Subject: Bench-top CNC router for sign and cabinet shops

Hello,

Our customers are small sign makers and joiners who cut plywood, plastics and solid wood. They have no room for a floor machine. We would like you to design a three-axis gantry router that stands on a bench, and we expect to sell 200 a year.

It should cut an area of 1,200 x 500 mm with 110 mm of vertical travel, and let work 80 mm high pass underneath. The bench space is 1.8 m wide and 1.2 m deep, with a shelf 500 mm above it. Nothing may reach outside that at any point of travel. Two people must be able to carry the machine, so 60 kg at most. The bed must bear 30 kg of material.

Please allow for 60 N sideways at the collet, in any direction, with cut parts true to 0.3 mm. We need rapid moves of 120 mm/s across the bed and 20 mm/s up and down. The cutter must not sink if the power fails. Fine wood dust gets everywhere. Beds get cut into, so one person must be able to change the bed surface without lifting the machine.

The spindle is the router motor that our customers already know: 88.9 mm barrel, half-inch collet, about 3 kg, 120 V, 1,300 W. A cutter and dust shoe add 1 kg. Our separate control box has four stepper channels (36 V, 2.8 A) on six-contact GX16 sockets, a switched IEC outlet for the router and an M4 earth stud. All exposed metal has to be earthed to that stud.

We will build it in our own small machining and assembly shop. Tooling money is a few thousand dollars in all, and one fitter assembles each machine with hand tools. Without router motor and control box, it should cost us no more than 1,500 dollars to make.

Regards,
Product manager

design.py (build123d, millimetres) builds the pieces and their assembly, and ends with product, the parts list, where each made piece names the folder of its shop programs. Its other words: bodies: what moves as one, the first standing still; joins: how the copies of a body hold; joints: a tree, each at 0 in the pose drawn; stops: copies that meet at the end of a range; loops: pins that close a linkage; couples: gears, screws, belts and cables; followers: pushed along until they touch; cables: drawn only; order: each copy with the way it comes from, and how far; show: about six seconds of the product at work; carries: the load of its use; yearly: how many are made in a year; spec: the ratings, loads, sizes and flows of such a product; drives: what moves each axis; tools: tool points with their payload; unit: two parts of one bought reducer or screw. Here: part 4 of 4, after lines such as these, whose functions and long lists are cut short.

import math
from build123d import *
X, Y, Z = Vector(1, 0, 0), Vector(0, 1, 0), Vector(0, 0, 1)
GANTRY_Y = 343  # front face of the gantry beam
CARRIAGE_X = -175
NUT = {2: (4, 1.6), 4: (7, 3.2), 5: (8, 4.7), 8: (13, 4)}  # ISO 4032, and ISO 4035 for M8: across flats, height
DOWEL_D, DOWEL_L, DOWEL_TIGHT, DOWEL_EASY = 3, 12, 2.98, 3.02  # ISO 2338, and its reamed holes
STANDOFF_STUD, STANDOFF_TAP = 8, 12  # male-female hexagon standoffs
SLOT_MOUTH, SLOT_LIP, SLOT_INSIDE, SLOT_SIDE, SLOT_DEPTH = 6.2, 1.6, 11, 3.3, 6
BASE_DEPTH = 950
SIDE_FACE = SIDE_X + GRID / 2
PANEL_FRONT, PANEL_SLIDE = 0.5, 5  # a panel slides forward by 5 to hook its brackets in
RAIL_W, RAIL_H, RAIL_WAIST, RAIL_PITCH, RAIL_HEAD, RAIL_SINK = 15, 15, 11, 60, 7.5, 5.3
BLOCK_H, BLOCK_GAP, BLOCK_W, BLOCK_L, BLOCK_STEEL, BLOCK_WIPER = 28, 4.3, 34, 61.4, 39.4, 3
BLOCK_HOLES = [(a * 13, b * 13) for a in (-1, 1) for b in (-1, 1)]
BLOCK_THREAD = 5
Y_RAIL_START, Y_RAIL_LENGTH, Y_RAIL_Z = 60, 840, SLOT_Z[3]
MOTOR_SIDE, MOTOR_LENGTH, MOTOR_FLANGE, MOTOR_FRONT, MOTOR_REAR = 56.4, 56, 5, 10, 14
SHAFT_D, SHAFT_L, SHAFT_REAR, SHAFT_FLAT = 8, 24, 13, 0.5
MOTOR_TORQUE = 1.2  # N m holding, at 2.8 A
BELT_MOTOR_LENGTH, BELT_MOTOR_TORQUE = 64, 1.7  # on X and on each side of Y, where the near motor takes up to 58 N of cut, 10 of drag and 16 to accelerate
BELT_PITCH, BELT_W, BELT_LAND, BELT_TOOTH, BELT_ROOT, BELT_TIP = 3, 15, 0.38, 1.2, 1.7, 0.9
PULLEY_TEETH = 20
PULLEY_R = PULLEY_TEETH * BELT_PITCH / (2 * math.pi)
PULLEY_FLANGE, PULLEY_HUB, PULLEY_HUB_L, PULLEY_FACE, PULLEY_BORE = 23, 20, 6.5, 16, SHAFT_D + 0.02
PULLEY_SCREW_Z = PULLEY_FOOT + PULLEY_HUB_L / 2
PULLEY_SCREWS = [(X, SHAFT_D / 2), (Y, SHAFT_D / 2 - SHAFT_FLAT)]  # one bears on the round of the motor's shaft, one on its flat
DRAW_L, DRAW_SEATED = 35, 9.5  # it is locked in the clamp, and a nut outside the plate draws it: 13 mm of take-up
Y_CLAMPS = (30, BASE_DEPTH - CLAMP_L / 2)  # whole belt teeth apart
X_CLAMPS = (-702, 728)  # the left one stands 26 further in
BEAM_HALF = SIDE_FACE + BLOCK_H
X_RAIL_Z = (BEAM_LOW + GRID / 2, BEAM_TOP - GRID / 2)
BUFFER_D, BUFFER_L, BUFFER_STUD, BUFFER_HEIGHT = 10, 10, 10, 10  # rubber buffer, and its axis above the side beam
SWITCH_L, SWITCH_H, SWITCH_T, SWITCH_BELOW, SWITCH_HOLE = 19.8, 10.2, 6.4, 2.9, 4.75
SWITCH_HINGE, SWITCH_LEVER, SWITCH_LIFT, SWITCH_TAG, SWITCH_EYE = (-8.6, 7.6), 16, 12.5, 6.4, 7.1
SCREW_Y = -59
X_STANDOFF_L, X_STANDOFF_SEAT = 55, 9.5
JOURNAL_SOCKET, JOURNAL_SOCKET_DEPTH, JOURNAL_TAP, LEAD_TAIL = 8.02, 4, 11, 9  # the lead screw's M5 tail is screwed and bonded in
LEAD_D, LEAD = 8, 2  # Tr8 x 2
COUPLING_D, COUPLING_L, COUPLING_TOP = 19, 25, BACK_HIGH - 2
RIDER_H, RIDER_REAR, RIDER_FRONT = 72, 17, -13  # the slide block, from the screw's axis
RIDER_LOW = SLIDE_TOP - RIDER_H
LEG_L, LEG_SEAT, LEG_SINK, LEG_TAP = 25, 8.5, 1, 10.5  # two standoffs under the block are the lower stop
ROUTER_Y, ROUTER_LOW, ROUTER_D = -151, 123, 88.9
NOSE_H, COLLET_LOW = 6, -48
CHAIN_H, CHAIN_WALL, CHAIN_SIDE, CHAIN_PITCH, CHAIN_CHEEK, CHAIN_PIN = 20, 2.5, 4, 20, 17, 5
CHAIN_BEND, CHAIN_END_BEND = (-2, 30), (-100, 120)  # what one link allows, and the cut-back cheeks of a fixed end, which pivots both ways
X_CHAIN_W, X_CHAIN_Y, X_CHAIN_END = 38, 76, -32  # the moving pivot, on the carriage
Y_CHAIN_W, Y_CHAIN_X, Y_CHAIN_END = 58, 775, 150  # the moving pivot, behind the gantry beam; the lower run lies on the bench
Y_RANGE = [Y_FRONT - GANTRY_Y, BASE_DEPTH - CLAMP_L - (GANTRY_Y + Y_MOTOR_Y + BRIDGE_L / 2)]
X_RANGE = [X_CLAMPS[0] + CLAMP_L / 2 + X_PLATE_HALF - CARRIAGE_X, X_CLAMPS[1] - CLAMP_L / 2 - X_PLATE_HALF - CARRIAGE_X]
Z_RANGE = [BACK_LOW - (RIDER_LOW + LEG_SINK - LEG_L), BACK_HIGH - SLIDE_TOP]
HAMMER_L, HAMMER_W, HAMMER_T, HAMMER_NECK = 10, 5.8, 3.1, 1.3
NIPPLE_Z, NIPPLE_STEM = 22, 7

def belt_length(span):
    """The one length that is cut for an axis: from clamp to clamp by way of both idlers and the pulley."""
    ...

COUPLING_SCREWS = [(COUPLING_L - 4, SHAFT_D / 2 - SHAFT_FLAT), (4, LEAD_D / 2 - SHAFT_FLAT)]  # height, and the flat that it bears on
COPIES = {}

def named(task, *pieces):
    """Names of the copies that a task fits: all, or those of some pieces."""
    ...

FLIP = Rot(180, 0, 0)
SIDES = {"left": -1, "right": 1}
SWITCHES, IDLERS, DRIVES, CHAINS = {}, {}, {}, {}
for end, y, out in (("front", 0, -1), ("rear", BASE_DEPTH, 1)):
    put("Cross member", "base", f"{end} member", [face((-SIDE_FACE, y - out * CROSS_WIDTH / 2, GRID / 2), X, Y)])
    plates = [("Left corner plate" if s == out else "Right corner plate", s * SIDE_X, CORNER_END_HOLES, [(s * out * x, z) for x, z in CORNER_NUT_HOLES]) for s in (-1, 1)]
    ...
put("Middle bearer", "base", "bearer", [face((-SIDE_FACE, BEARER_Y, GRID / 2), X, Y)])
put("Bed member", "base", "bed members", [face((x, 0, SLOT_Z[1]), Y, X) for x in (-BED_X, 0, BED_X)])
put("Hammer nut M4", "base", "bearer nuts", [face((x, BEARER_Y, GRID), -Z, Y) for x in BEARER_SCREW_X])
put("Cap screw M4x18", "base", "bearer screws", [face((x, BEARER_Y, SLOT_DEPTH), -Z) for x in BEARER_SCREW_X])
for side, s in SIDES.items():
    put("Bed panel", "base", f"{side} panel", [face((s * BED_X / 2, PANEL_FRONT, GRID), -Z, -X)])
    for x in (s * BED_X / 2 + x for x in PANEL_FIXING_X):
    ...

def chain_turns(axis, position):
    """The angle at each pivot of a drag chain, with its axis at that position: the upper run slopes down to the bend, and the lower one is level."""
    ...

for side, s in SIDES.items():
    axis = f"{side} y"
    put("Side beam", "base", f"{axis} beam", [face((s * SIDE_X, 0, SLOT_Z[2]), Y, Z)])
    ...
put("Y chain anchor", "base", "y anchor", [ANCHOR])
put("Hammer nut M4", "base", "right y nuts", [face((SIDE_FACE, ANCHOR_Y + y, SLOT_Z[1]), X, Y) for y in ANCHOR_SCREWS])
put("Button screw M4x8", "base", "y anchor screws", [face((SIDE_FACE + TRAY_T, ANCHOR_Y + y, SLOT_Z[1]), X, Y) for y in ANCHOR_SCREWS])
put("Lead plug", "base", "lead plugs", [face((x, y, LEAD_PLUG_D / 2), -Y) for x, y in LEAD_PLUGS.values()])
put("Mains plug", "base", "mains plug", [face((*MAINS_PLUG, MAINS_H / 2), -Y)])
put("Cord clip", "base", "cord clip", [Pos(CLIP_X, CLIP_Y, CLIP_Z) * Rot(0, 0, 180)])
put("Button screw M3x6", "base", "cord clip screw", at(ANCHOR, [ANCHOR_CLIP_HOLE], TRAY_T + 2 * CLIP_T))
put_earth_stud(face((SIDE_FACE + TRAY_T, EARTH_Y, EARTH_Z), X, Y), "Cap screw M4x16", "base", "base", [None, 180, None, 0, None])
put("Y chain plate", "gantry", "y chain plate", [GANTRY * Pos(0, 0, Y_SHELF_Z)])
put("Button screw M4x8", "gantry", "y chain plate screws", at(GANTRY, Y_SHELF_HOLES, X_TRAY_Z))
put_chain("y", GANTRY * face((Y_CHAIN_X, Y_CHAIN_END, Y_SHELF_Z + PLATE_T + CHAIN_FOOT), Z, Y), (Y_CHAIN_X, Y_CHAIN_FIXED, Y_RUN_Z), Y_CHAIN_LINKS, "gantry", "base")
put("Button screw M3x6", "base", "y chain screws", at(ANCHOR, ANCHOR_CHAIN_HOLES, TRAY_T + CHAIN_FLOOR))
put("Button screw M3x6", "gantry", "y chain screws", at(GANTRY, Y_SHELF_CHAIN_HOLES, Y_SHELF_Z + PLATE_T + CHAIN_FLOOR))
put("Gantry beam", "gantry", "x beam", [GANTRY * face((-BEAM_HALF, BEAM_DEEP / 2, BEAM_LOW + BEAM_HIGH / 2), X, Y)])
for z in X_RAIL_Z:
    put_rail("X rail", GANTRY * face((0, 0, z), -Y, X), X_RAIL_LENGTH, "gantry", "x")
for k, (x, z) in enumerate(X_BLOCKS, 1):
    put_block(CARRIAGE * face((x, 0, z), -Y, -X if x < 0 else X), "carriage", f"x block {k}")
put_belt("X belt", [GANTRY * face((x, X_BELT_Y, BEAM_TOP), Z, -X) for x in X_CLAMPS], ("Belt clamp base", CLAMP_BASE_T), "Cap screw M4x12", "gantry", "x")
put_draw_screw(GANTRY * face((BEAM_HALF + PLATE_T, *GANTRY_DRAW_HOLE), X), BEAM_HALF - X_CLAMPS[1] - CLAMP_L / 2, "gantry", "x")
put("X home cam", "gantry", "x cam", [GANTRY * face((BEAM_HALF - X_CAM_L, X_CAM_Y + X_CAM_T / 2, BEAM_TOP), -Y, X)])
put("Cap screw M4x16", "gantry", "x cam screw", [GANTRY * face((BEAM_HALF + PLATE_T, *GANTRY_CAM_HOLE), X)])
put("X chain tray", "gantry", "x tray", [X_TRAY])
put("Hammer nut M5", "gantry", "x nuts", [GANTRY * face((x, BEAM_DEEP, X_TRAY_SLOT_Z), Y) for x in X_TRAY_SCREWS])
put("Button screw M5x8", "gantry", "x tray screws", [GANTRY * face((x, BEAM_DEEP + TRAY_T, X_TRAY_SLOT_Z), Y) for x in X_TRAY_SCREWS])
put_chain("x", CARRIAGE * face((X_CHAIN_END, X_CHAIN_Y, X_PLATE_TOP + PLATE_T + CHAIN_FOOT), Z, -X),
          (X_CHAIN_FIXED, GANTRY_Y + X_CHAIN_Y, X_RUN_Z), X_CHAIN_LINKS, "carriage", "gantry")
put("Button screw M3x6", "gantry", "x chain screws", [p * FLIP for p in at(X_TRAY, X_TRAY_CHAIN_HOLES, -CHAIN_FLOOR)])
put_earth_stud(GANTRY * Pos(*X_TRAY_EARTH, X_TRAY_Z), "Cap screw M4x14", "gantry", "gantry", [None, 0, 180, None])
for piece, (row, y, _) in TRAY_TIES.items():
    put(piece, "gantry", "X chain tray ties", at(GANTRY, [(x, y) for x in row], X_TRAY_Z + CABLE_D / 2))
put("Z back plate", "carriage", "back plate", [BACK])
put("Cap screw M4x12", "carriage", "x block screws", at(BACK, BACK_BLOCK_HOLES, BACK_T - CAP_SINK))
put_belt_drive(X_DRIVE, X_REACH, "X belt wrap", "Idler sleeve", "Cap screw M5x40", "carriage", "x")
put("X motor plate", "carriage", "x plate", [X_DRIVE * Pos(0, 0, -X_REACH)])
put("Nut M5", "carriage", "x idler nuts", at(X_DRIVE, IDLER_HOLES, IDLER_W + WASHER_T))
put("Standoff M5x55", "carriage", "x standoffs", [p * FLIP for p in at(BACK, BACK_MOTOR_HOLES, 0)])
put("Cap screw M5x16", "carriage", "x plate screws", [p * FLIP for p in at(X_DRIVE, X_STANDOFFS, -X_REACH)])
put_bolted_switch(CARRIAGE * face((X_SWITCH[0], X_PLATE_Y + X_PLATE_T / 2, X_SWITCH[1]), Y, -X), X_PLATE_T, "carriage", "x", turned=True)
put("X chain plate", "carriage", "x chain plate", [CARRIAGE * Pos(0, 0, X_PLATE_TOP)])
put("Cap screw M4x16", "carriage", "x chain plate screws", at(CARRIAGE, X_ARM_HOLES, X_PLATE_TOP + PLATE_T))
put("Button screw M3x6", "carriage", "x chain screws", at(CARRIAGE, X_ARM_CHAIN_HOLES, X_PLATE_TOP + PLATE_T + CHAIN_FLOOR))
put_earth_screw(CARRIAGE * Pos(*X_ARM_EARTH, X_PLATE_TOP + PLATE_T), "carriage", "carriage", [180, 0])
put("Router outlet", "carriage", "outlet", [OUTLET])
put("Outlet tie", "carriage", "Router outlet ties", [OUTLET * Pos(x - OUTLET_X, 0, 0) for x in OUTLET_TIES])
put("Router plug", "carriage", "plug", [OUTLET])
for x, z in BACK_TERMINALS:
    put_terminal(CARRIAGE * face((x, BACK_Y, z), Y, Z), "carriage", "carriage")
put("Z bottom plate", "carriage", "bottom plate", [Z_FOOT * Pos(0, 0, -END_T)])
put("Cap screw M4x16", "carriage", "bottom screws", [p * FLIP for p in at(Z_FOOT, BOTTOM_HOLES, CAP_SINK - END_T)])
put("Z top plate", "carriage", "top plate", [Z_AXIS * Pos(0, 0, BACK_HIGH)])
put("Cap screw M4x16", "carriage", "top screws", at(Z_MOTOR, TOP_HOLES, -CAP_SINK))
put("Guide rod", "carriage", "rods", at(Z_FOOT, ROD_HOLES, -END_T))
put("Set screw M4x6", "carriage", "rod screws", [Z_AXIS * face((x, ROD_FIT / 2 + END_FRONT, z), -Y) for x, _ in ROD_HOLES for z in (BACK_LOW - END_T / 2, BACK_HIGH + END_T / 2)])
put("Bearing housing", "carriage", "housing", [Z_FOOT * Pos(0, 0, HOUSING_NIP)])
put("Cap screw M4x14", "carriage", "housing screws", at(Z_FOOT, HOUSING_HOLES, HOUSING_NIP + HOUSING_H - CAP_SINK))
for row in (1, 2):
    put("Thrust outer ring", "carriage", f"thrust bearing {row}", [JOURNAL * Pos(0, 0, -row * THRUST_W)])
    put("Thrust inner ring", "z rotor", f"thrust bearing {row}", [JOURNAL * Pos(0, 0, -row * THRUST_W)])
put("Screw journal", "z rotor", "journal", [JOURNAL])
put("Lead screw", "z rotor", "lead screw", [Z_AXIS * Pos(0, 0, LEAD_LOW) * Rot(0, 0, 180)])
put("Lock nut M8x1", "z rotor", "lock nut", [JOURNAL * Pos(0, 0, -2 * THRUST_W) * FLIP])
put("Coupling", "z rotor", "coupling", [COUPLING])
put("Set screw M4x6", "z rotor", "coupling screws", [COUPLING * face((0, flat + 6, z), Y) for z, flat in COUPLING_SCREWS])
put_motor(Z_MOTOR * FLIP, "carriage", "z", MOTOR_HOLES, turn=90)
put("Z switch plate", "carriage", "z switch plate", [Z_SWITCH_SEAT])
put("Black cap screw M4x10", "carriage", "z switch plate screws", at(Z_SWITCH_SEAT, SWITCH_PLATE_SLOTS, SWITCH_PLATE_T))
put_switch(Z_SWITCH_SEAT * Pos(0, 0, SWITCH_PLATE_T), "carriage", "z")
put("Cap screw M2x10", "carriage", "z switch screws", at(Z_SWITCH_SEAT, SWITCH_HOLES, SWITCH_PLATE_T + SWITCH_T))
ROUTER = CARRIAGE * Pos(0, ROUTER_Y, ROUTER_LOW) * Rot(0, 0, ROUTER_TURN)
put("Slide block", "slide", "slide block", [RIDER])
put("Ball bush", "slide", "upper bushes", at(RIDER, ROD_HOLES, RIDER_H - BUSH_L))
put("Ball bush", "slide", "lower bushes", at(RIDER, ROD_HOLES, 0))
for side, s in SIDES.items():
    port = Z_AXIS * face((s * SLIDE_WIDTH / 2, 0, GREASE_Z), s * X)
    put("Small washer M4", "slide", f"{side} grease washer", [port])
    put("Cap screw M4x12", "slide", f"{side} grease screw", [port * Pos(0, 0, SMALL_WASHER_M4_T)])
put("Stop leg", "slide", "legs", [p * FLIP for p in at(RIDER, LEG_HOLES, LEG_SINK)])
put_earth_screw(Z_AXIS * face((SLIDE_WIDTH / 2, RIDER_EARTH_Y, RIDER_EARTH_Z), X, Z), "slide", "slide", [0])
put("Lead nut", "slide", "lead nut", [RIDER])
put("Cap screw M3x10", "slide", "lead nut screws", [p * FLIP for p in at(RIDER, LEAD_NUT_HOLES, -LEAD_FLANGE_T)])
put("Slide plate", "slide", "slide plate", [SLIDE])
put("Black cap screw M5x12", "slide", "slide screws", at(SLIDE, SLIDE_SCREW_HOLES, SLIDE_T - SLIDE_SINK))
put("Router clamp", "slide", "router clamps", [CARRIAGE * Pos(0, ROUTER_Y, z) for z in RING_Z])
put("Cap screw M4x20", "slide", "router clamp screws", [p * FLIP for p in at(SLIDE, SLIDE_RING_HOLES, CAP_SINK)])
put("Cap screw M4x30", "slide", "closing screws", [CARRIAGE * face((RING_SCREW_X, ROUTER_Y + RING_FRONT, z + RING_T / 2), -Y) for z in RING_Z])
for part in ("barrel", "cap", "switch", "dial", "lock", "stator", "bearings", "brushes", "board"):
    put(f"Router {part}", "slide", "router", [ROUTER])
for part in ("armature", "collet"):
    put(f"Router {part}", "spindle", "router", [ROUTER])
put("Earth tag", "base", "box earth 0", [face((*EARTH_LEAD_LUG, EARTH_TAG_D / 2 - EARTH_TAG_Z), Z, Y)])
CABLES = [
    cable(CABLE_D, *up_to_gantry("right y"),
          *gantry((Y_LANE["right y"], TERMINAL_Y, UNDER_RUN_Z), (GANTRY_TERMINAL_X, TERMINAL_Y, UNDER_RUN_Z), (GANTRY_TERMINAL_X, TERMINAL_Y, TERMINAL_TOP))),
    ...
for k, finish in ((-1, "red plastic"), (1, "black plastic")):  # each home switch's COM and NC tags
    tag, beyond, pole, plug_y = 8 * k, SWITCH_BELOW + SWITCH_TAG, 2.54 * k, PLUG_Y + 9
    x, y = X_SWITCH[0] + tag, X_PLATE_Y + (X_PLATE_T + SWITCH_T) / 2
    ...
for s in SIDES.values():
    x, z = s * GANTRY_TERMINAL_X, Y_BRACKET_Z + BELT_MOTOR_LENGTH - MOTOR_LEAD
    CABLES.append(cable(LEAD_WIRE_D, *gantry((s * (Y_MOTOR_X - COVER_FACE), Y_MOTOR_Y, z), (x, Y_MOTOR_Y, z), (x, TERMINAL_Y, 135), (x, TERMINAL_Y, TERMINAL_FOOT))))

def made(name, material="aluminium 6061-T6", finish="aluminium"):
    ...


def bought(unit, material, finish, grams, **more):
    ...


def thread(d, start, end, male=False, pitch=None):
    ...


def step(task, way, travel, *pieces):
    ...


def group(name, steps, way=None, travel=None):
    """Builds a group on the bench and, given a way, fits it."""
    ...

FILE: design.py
def first(task):
    return {"put": named(task)}


def laid(task, how="threaded"):
    return {"put": named(task), "in_place": how}


def earth_steps(task, way):
    stud = [step(f"{task} stud washer", -way, 10), step(f"{task} stud", -way, 20)] if named(f"{task} stud") else []
    return stud + [step(f"{task} earth {k}", way, 15) for k in range(5) if named(f"{task} earth {k}")]


def hinge(name, body, seat, **more):
    return {"name": name, "type": "hinge", "on": body, "moves": name, "at": list(seat.position), "axis": list(seat.z_axis.direction), **more}


def chain_steps(axis):
    links = [laid(body) for body, _ in CHAINS[axis]["pivots"]]
    ties = [laid(f"{axis.upper()} chain {end} end ties", "tied") for end in ("fixed", "moving")]
    return [step(f"{axis} chain ends", Z, 30), step(f"{axis} chain screws", Z, 20), *links, *ties]


def chain_hinges(axis):
    pivots = CHAINS[axis]["pivots"]
    bodies = [CHAINS[axis]["moving"]] + [body for body, _ in pivots]
    return [hinge(body, before, pivot * Rot(-90, 0, 0), range=[limit - turn for limit in CHAIN_BEND], limp=True) for before, (body, pivot), turn in zip(bodies, pivots, chain_turns(axis, 0))]


def chain_pose(axis, position):
    turns = zip(CHAINS[axis]["pivots"], chain_turns(axis, position), chain_turns(axis, 0))
    return {body: round(turn - drawn, 3) for (body, _), turn, drawn in turns}


def show(*path):
    frames, last = [], {**chain_pose("x", 0), **chain_pose("y", 0)}
    for start, end in zip(path, path[1:]):
        count = round(max(abs(b - a) for a, b in zip(start[:2], end[:2])) / (2 * CHAIN_PITCH))
        for k in range(1, max(count, 1) + 1):
            x, y, z = (a + (b - a) * k / max(count, 1) for a, b in zip(start, end))
            links = {**chain_pose("x", x), **chain_pose("y", y)}
            move = {"x": x, "y": y, "z": z, "spindle": 200 * (len(frames) + 1), **{name: turn for name, turn in links.items() if turn != last[name]}}
            frames.append({"move": move, "seconds": 0.11 if count else 0.4, "steady": count > 0})
            last = links
    return frames


def belt_drive_steps(axis, plate):
    """The switch goes on the plate, then the motor with its pulley, then the idlers on their bolts."""
    x, y, z = (way.direction for way in (DRIVES[axis][1].x_axis, DRIVES[axis][1].y_axis, DRIVES[axis][1].z_axis))
    motor = group(f"{axis} motor", [first(f"{axis} motor"), step(f"{axis} pulley", z, 30), step(f"{axis} pulley screw 1", x, 15), step(f"{axis} pulley screw 2", y, 15)], -z, 40)
    bolts = step(f"{axis} idler bolts", -z, 110)
    idlers = [step(f"{axis} sleeves", z, 45), *[step(f"{axis} idler {k} bearing {row}", z, 35) for row in (1, 2) for k in (1, 2)], step(f"{axis} idler washers", z, 15)]
    idlers = [bolts, *idlers, step("x idler nuts", z, 15)] if axis == "x" else [*idlers, step(f"{axis} bridge", z, 15), bolts]
    switch = [step(f"{axis} switch", -z, 30), step(f"{axis} switch screws", -z, 30), step(f"{axis} switch washers", z, 10), step(f"{axis} switch nuts", z, 10)]
    return [first(plate), *switch, *motor, step(f"{axis} motor screws", -z, 100), *idlers]


def draw_steps(axis, way):
    return [step(f"{axis} draw washer", way, 15), *group(f"{axis} draw screw", [first(f"{axis} draw screw"), step(f"{axis} draw nut", -way, 40)], way, 45)]


def panel_steps(side):
    steps = [first(f"{side} panel"), step(f"{side} panel brackets", -Z, 15), step(f"{side} panel screws", -Z, 30)]
    return group(f"{side} panel", steps) + [{"put": [f"@{side} panel"], "path": [[0, PANEL_SLIDE, 0], [0, 0, 90]]}]


def side_beam_steps(side, s):
    axis = f"{side} y"
    return group(f"{side} side beam", [
        first(f"{axis} beam"), step(f"{axis} nuts", -Y, BASE_DEPTH), step(f"{axis} rail", s * X, 30), step(f"{axis} rail screws", s * X, 30),
        step(f"{axis} stop and cam", s * X, 30), step(f"{axis} stop and cam screws", s * X, 30), step(f"{axis} buffer", Y, 20),
        step(f"{axis} block 2", -Y, 450), step(f"{axis} block 1", -Y, 400),
        step(f"{axis} clamp bases", s * X, 20), step(f"{axis} belt", -Z, 40), step(f"{axis} clamp caps", s * X, 20), step(f"{axis} clamp screws", s * X, 25)], Z, 90)


def y_drive_steps(side, s):
    axis = f"{side} y"
    foot = group(f"{axis} foot", [first(f"{axis} foot"), step(f"{axis} bracket dowels", -Z, 15), step(f"{axis} plate dowels", -s * X, 15)], Z, 30)
    steps = group(f"{axis} drive", [*belt_drive_steps(axis, f"{axis} bracket"), *foot, step(f"{axis} foot screws", Z, 30)])
    return steps + [{"put": [f"@{axis} drive"], "path": [[s * 35, 0, 0], [0, 0, 240]]}, step(f"{axis} drive screws", s * X, 30), laid(f"{axis} wrap"), *draw_steps(axis, -Y)]


ORDER = [
    first("front member"), step("front member nuts", X, 2 * SIDE_FACE),
    step("rear member", Z, 30), step("rear member nuts", X, 2 * SIDE_FACE),
    *group("bed", [first("bearer"), step("bed members", Z, 30), *side_beam_steps("left", -1), *side_beam_steps("right", 1), step("bearer nuts", Y, 300), step("bearer screws", -Z, 25)], Z, 90),
    step("front plates", -Y, 20), step("front plate screws", -Y, 25), step("rear plates", Y, 20), step("rear plate screws", Y, 25),
    *panel_steps("left"), *panel_steps("right"), step("sunk screws", Z, 30),
    *group("y anchor", [first("y anchor"), *earth_steps("base", X), step("cord clip", Z, 45), step("cord clip screw", Z, 20)], X, 40), step("y anchor screws", X, 20),
    *group("gantry", [
        first("x beam"), step("x nuts", X, 2 * BEAM_HALF), step("x rail", -Y, 30), step("x rail screws", -Y, 30),
        step("x block 2", -X, 700), step("x block 1", -X, 650), step("x block 3", -X, 700),
        step("x clamp bases", Z, 20), step("x belt", Z, 20), step("x clamp caps", Z, 20), step("x clamp screws", Z, 25),
        step("x tray", Y, 20), step("x tray screws", Y, 15), *earth_steps("gantry", Z), step("gantry terminals", Y, 20), step("gantry terminal screws", Y, 35),
        step("left gantry plate", -X, 20), step("left beam screws", -X, 25), step("right gantry plate", X, 20), step("right beam screws", X, 25),
        step("x cam", Z, 20), step("x cam screw", X, 25)], Z, 80),
    step("left block screws", -X, 20), step("right block screws", X, 20), *y_drive_steps("left", -1), *y_drive_steps("right", 1),
    step("y chain plate", Y, 100), step("y chain plate screws", Z, 20), *chain_steps("y"), step("lead plugs", X, 100), step("box earth 0", -Y, 80), step("mains plug", -Y, 80),
    *group("carriage", [
        first("back plate"), step("x standoffs", Y, 15), step("carriage terminals", Y, 30), step("carriage terminal screws", Y, 30),
        *group("x drive", belt_drive_steps("x", "x plate"), Y, 40), step("x plate screws", Y, 100), step("x chain plate", Z, 90), step("x chain plate screws", Z, 25),
        *group("z switch", [first("z switch plate"), step("z switch", X, 20), step("z switch screws", X, 20)], X, 20), step("z switch plate screws", X, 20)], Z, 130),
    step("x block screws", -Y, 25), laid("x wrap"), *draw_steps("x", X),
    *group("lead screw", [
        first("journal"), step("lead screw", Z, 20), step("housing", -Z, 40), step("thrust bearing 1", -Z, 30), step("thrust bearing 2", -Z, 30), step("lock nut", -Z, 20)]),
    *group("slide block", [
        first("slide block"), step("upper bushes", Z, 35), step("lower bushes", -Z, 35),
        step("left grease washer", -X, 10), step("left grease screw", -X, 20), step("right grease washer", X, 10), step("right grease screw", X, 20),
        step("lead nut", -Z, 35), step("lead nut screws", -Z, 20), step("legs", -Z, 15)]),
    *group("z screw", [
        first("bottom plate"), {"put": ["@lead screw"], "from": list(Z), "travel": 20}, step("housing screws", Z, 25),
        {"put": ["@slide block"], "from": list(Z), "travel": 190}, step("rods", -Z, 260), step("coupling", Z, 20)], -Y, 60),
    step("bottom screws", -Z, 25), step("top plate", Z, 20), step("top screws", Z, 25), step("rod screws", -Y, 15),
    step("z motor", Z, 35), step("z motor screws", Z, 70), step("coupling screws", -Y, 15),
    *group("router mount", [first("slide plate"), step("router clamps", -Y, 20), step("router clamp screws", Y, 30)], -Y, 30),
    step("slide screws", -Y, 25), step("router", Z, 170), step("closing screws", -Y, 35),
    *earth_steps("carriage", Z), *earth_steps("slide", X), *chain_steps("x"), laid("X chain tray ties", "tied"),
    step("outlet", Z, 30), laid("Router outlet ties", "tied"), step("plug", X, 25),
]

GUIDE = "profile rail and carriage 15, standard, cut to length, 11.4 kN"
STEPPER, BELT_STEPPER = (f"NEMA stepper motor 23, 56 x {length}, shaft {SHAFT_D} x {SHAFT_L} with a long flat, rear shaft, {torque} N m, 2.8 A"
                         for length, torque in ((MOTOR_LENGTH, MOTOR_TORQUE), (BELT_MOTOR_LENGTH, BELT_MOTOR_TORQUE)))
X_BELT, Y_BELT = (f"timing belt HTD 3M, 15 wide, polyurethane with steel cords, open, one length of {belt_length(end - start)} mm for each {axis} drive"
                  for axis, (start, end) in (("X", X_CLAMPS), ("Y", Y_CLAMPS)))
X_CHAIN, Y_CHAIN = (f"drag chain 15 x {width - 2 * CHAIN_SIDE}, covered links whose lids snap open, pitch 20, least bend radius 38, with end brackets" for width in (X_CHAIN_W, Y_CHAIN_W))
SCREW_SET = "lead screw Tr8 x 2, ends machined, with anti-backlash nut"
SPINDLE = "router motor 120 V 11 A 1300 W, 10000 to 24000 rpm, 88.9 barrel, double insulated"
SWITCH = "limit switch with roller lever, case 20 x 10, 250 V 5 A, solder tags"
THRUST = "angular contact ball bearing 719/8, 8 x 19 x 6, sealed, of a matched pair, 2.1 kN axial"
BELT_FORCE = BELT_MOTOR_TORQUE / PULLEY_R * 1000  # N at standstill, for each motor; half of it in work
SCREW_FORCE = MOTOR_TORQUE * 2 * math.pi / LEAD * 1000 * 0.32  # at the efficiency of a self-locking screw
PULLEY_RATIO = 360 / (PULLEY_TEETH * BELT_PITCH)
BELT_AXES = {"left y": ("y", Y), "right y": ("y", Y), "x": ("x", X)}
STRIKERS = {"left y": "Y home cam-1", "right y": "Y home cam-2", "x": "X home cam-1", "z": "Slide block-1"}
BODIES = {"base": []}
for piece, copies in COPIES.items():
    for n, (body, _, _) in enumerate(copies, 1):
        BODIES.setdefault(body, []).append(f"{piece}-{n}")

product = {
    "name": "Low-profile CNC gantry router",
    "yearly": 200,
    "pieces": {
        **{k: v for name in ("Cross member", "Middle bearer", "Side beam", "Bed member", "Gantry beam", "X chain tray", "Y chain anchor") for k, v in made(name, "aluminium 6063-T6").items()},
        **{k: v for name in ("Left corner plate", "Right corner plate", "Side joining plate", "Middle joining plate", "Left gantry plate", "Right gantry plate", "Y motor bracket", "Bracket block",
                             "Y chain plate", "X motor plate", "X chain plate", "Z back plate", "Z top plate", "Z bottom plate", "Slide block", "Slide plate",
                             "Router clamp", "Panel bracket", "Stop block", "Y home cam", "X home cam", "Idler bridge", "Z switch plate") for k, v in made(name).items()},
        **{k: v for name in ("Belt clamp base", "Y clamp base", "Belt clamp cap", "Bearing housing") for k, v in made(name, finish="black anodised").items()},
        **made("Bed panel", "plywood", "maple"),
        **{k: v for name in ("Idler sleeve", "Long idler sleeve", "Screw journal") for k, v in made(name, "stainless steel 303", "stainless steel").items()},
        **made("Guide rod", "hardened shaft steel", "ground steel"),
        "Ball bush": bought("linear ball bush 12 x 21 x 30, standard, sealed, 410 N", "bearing steel", "#3c3c3e steel", 32),
        "X rail": bought(GUIDE, "bearing steel", "#807e78 steel", 2175),
        "Y rail": bought(GUIDE, "bearing steel", "#807e78 steel", 1218),
        "Guide block": bought(GUIDE, "bearing steel", "blackened steel", 165, threads=[thread(4, (x, y, BLOCK_H), (x, y, BLOCK_H - BLOCK_THREAD)) for x, y in BLOCK_HOLES]),
        "Block caps": bought(GUIDE, "acetal", "#1f9c6c plastic", 11, threads=[thread(4, (BLOCK_L / 2 - BLOCK_WIPER, 0, NIPPLE_Z), (BLOCK_L / 2 - NIPPLE_STEM - 1, 0, NIPPLE_Z))]),
        "Block wipers": bought(GUIDE, "acetal", "black plastic", 4),
        "Block nipple": bought(GUIDE, "brass", "nickel", 1.4, threads=[thread(4, (BLOCK_L / 2, 0, NIPPLE_Z), (BLOCK_L / 2 - NIPPLE_STEM, 0, NIPPLE_Z), True)]),
        "Elbow nipple": bought(GUIDE, "brass", "nickel", 3, threads=[thread(4, (0, 0, 0), (0, 0, -NIPPLE_STEM), True)]),
        "Motor bells": bought(STEPPER, "die-cast aluminium", "aluminium", 170),
        "Motor stator": bought(STEPPER, "laminated steel", "black paint", 360),
        "Motor rotor": bought(STEPPER, "steel", "ground steel", 190),
        "Motor lead cover": bought(STEPPER, "PA6", "black plastic", 1.5),
        "Belt motor bells": bought(BELT_STEPPER, "die-cast aluminium", "aluminium", 170),
        "Belt motor stator": bought(BELT_STEPPER, "laminated steel", "black paint", 450),
        "Belt motor rotor": bought(BELT_STEPPER, "steel", "ground steel", 240),
        "Belt motor lead cover": bought(BELT_STEPPER, "PA6", "black plastic", 1.5),
        "Pulley": bought("timing pulley HTD 3M, 20 teeth, 15 mm belt, bore 8, hub 20", "aluminium 6061", "aluminium", 15,
                         threads=[thread(4, way * PULLEY_BORE / 2 + Z * PULLEY_SCREW_Z, way * PULLEY_HUB / 2 + Z * PULLEY_SCREW_Z) for way, _ in PULLEY_SCREWS]),
        "X belt": bought(X_BELT, "rubber", "white plastic", 62),
        "X belt wrap": bought(X_BELT, "rubber", "white plastic", 4.5),
        "Y belt": bought(Y_BELT, "rubber", "white plastic", 39),
        "Y belt wrap": bought(Y_BELT, "rubber", "white plastic", 5),
        "Idler inner ring": {"bought": "BEARING 6000"},
        "Idler outer ring": {"bought": "BEARING 6000"},
        "Thrust inner ring": bought(THRUST, "bearing steel", "ground steel", 2.3),
        "Thrust outer ring": bought(THRUST, "bearing steel", "ground steel", 5.5),
        "Coupling": bought("beam coupling 19 x 25, bores 8 and 8", "aluminium 7075", "aluminium", 14,
                           threads=[thread(4, (0, flat + SHAFT_FLAT, z), (0, COUPLING_D / 2, z)) for z, flat in COUPLING_SCREWS]),
        "Lead screw": bought(SCREW_SET, "stainless steel 304", "stainless steel", 75, threads=[thread(5, (0, 0, 0), (0, 0, -LEAD_TAIL), True)]),
        "Lead nut": bought(SCREW_SET, "acetal", "black plastic", 4),
        "Router barrel": bought(SPINDLE, "die-cast aluminium", "aluminium", 520),
        "Router cap": bought(SPINDLE, "PA6-GF30", "#222325 plastic", 330),

        "Router switch": bought(SPINDLE, "PA6", "#e2401c plastic", 6),
        "Router dial": bought(SPINDLE, "PA6", "#e2401c plastic", 3.5),
        "Router lock": bought(SPINDLE, "PA6", "#e2401c plastic", 1),
        "Router stator": bought(SPINDLE, "laminated steel", "copper", 900),
        "Router armature": bought(SPINDLE, "steel", "blackened steel", 1100),
        "Router collet": bought(SPINDLE, "steel", "blackened steel", 45),
        "Router bearings": bought(SPINDLE, "bearing steel", "ground steel", 52),
        "Router brushes": bought(SPINDLE, "carbon", "dark grey plastic", 9),
        "Router board": bought(SPINDLE, "FR4", "green plastic", 14),
        **{f"X chain {part}": bought(X_CHAIN, "PA6-GF30", "#232426 plastic", 8) for part in ("link", "moving end", "fixed end")},
        **{f"Y chain {part}": bought(Y_CHAIN, "PA6-GF30", "#232426 plastic", 9.5) for part in ("link", "moving end", "fixed end")},
        "Switch case": bought(SWITCH, "pbt", "black plastic", 1.6),
        "Switch lever": bought(SWITCH, "stainless steel 301", "stainless steel", 0.15),
        "Terminal block": bought("pluggable terminal block 5.08, 6 poles, feed-through with screw flanges, 300 V 12 A", "PA6", "#4fb874 plastic", 18),
        "Lead plug": bought("round cable plug GX16, 6 contacts, 125 V 5 A, with cord grip", "zinc alloy, nickel plated", "nickel", 18),
        "Mains plug": bought("IEC mains plug C14, 15 A 125 V, rewireable, with cord grip", "PA6", "black plastic", 36),
        "Router outlet": bought("mains socket NEMA 5-15R, 15 A 125 V, moulded on a drag chain cord 3 x 1.5 mm2", "PVC", "black plastic", 18),
        "Router plug": bought("mains plug NEMA 1-15P, angled, 15 A 125 V, on the router's cord", "PVC", "black plastic", 14),
        "Cord clip": bought("nylon P-clip for a 7 mm cord, M3", "PA6", "black plastic", 0.8),
        "Stop buffer": bought("rubber buffer 10 x 10 M4, one stud 10 mm, 70 Shore A", "rubber", "black rubber", 2.5, threads=[thread(4, (0, 0, 0), (0, 0, -BUFFER_STUD), True)]),
        **{name: bought(f"male-female hexagon standoff M{d} x {length} + {STANDOFF_STUD}, {NUT[d][0]} across flats, zinc steel", "mild steel", "zinc steel", grams,
                        threads=[thread(d, (0, 0, 0), (0, 0, -STANDOFF_STUD), True), thread(d, (0, 0, length), (0, 0, length - STANDOFF_TAP))])
           for name, d, length, grams in (("Stop leg", 4, LEG_L, 8), ("Standoff M5x55", 5, X_STANDOFF_L, 23))},
        "Draw screw": bought(f"socket cap screw M5 x {DRAW_L}, fully threaded, 8.8", "bolt steel 23MnB4", "zinc steel", 6.5, threads=[thread(5, (0, 0, 0), (0, 0, -DRAW_L), True)]),
        "Earth tag": bought("crimped ring lug M4 for 2.5 mm2", "copper, tinned", "tin", 0.9),
        **{name: bought("cable tie 2.5 x 100, nylon, 80 N", "PA6", "black plastic", 0.3, flexible=True) for name in ("Comb tie", "Earth tie", "Tray tie", "Bundle tie")},
        "Outlet tie": bought("cable tie 2.5 x 150, nylon, 80 N", "PA6", "black plastic", 0.4, flexible=True),
        **{f"Hammer nut M{d}": bought(f"hammer-head T-nut M{d} for the 6 mm slot of 20 series profiles", "mild steel", "zinc steel", 1.2,
                                      threads=[thread(d, (0, 0, HAMMER_NECK - SLOT_LIP), (0, 0, -SLOT_LIP - HAMMER_T))]) for d in (3, 4, 5)},
        **{name: {"bought": f"{standard} {name.split()[-1]}", "finish": "blackened steel" if "Black" in name or "Set" in name else "zinc steel"}
           for name in COPIES for kind, standard in (("button screw", "ISO7380"), ("cap screw", "ISO4762"), ("set screw", "ISO4026")) if kind in name.lower()},
        "Sunk screw M5x25": {"bought": "ISO10642 M5x25", "finish": "zinc steel"},
        "Panel screw": {"bought": "TAPPING 4.2x22"},
        "Dowel": {"bought": f"ISO2338 {DOWEL_D}x{DOWEL_L}"},
        "Nut M2": {"bought": "ISO4032 M2"},
        "Nut M4": {"bought": "ISO4032 M4"},
        "Nut M5": {"bought": "ISO4032 M5"},
        "Lock nut M8x1": {"bought": "ISO4035 M8x1"},
        "Washer M2": {"bought": "ISO7089 M2"},
        "Small washer M4": bought("small washer ISO7092 M4, 8 x 0.5, zinc steel", "mild steel", "zinc steel", 0.14),
        "Toothed washer M4": bought("toothed lock washer DIN 6797 A, M4, 8 x 0.8 as fitted", "spring steel", "zinc steel", 0.15),
        "Washer M5": {"bought": "ISO7089 M5"},
        "Large washer M5": bought("large or penny washer ISO7093 M5, 15 x 1, zinc steel", "mild steel", "zinc steel", 1.2),
    },
    "bodies": BODIES,
    "joins": [
        *[[bush, "Slide block-1", "glue"] for bush in named("upper bushes") + named("lower bushes")],  # retaining compound
        ["Screw journal-1", "Lead screw-1", "glue"],
        *[[dowel, *named(f"{side} y foot"), "press"] for side in SIDES for dowel in named(f"{side} y bracket dowels") + named(f"{side} y plate dowels")],
        *[[clamp, "Router barrel-1", "clamp"] for clamp in named("router clamps")],
        ["Router plug-1", "Router outlet-1", "press"],  # a push fit: the outlet's contacts grip the blades
        *[[tie, f"{piece}-1", "tie"] for piece in COPIES for tie in named(f"{piece} ties")],
    ],
    "joints": [
        {"name": "y", "type": "slide", "on": "base", "moves": "gantry", "at": [SIDE_FACE + RAIL_H / 2, GANTRY_Y, Y_RAIL_Z], "axis": [0, 1, 0], "range": Y_RANGE},
        {"name": "x", "type": "slide", "on": "gantry", "moves": "carriage", "at": [CARRIAGE_X, GANTRY_Y - RAIL_H / 2, X_RAIL_Z[0]], "axis": [1, 0, 0], "range": X_RANGE},
        {"name": "z", "type": "slide", "on": "carriage", "moves": "slide", "at": [CARRIAGE_X, GANTRY_Y + SCREW_Y, RIDER_LOW + RIDER_H / 2], "axis": [0, 0, 1], "range": Z_RANGE},
        hinge("spindle", "slide", ROUTER),
        *[hinge(f"{axis} rotor", body, seat) for axis, (body, seat) in DRIVES.items()],
        *[hinge(name, body, seat) for name, (body, seat) in IDLERS.items()],
        *[hinge(f"{axis} switch", body, seat * Pos(*SWITCH_HINGE, SWITCH_T / 2) * FLIP, range=[0, 10.5]) for axis, (body, seat) in SWITCHES.items()],
        *[joint for axis in CHAINS for joint in chain_hinges(axis)],
    ],
    "stops": [  # the switches trip before the far stop: Y by 12 (from 150 mm/s it halts in 11), X by 5 (from 50 mm/s in 1.3), Z by 2 (from 25 mm/s in 0.6)
        {"joint": "y", "at": Y_RANGE[0], "between": ["Idler bridge-1", "Stop buffer-1"]},
        {"joint": "y", "at": Y_RANGE[1], "between": ["Idler bridge-1", "Belt clamp cap-2"]},
        {"joint": "x", "at": X_RANGE[0], "between": ["X motor plate-1", "Belt clamp cap-5"]},
        {"joint": "x", "at": X_RANGE[1], "between": ["X motor plate-1", "Belt clamp cap-6"]},
        {"joint": "z", "at": Z_RANGE[0], "between": ["Stop leg-1", "Z bottom plate-1"]},
        {"joint": "z", "at": Z_RANGE[1], "between": ["Slide block-1", "Z top plate-1"]},
    ],
    "couples": [
        # The clamped belt stands still at the crest of its wrap, so each pulley rolls on the side away from the beam, 60 mm a turn. The idlers run free on the belt's back.
        *[{"follows": f"{axis} rotor", "drive": joint, "ratio": PULLEY_RATIO * round(way.dot(DRIVES[axis][1].x_axis.direction)),
           "between": named(f"{axis} pulley") + named(f"{axis} wrap")} for axis, (joint, way) in BELT_AXES.items()],
        {"follows": "z rotor", "drive": "z", "ratio": 360 / LEAD, "between": ["Lead screw-1", "Lead nut-1"], "unit": True},  # self-locking: a lead angle of 5.2 degrees
    ],
    "followers": [{"joint": f"{axis} switch", "between": named(f"{axis} switch", "Switch lever") + [striker], "toward": -1} for axis, striker in STRIKERS.items()],
    "loops": [{"between": [chain["pivots"][-1][0], chain["fixed"]], "at": list(chain["anchor"]), "axis": list(chain["seat"].y_axis.direction)} for chain in CHAINS.values()],
    "drives": [
        *[{"joint": joint, "by": named(f"{axis} motor", "Belt motor stator", "Belt motor rotor"), "rated": round(BELT_FORCE / 2), "peak": round(BELT_FORCE), "speed": 150}
          for axis, (joint, _) in BELT_AXES.items()],
        {"joint": "z", "by": named("z motor", "Motor stator", "Motor rotor"), "rated": round(SCREW_FORCE / 2, -1), "peak": round(SCREW_FORCE, -1), "speed": 25},
        {"joint": "spindle", "by": ["Router stator-1", "Router armature-1"], "rated": 0.4, "peak": 0.8, "speed": 144000},
    ],
    "tools": [{"on": "Router collet-1", "at": [CARRIAGE_X, GANTRY_Y + ROUTER_Y, ROUTER_LOW + COLLET_LOW], "payload_kg": 1}],
    # The control box stands apart. Its latching stop button drops a contactor that feeds both the 36 V supply and the router relay.
    # 36 V, 10 A supply -> four chopper drivers, 2.8 A a phase -> GX16 lead plugs 1 to 4 (5 A a pin), pins 1 to 4 -> shielded cables, 4 x 0.75 mm2 and a screened pair:
    #   plug 1 -> Y chain -> right terminal block on the beam -> right Y motor;  plug 2 -> Y chain -> tray -> left terminal block -> left Y motor;
    #   plug 3 -> both chains -> lower block on the carriage -> X motor;  plug 4 -> both chains -> upper block -> Z motor.
    # 12 V, 10 mA inputs of the motion board -> pins 5 and 6 of the same plugs and blocks -> each axis's home switch, COM and NC, on two wires.
    # 120 V, 11 A from the box's 12 A breaker and 20 A router relay -> mains plug -> sheathed chain cord, 3 x 1.5 mm2, through both chains -> outlet on the carriage
    #   -> the router's own plug and cord -> its switch, speed board and motor.
    # Earth, 2.5 mm2: the box's earth stud -> ring lug of the earth lead -> stud on the Y chain anchor -> Y chain -> stud on the X chain tray -> X chain -> carriage -> slide block.
    #   The mains plug's earth pin -> the chain cord's third core -> the outlet.
    "cables": CABLES,
    "order": ORDER,
    "show": show((0, 0, 0), (0, 0, 70), (-160, -160, 70), (-280, -160, 70), (-280, -160, -25), (440, -160, -25), (440, 160, -25), (440, 160, 70), (280, 0, 70), (0, 0, 70), (0, 0, 0)),
    "carries": [{"on": ["Bed panel-1", "Bed panel-2"], "newtons": 300}],
    "spec": {
        "grams": 49000,
        "size": [1600, None, 460],
        "volts": 120,
        "watts": 1300,
        "loads": [{"on": "Router collet-1", "newtons": 60, "way": [1, 0, 0]}, {"on": "Router collet-1", "newtons": 60, "way": [0, 1, 0]}],
    },
}
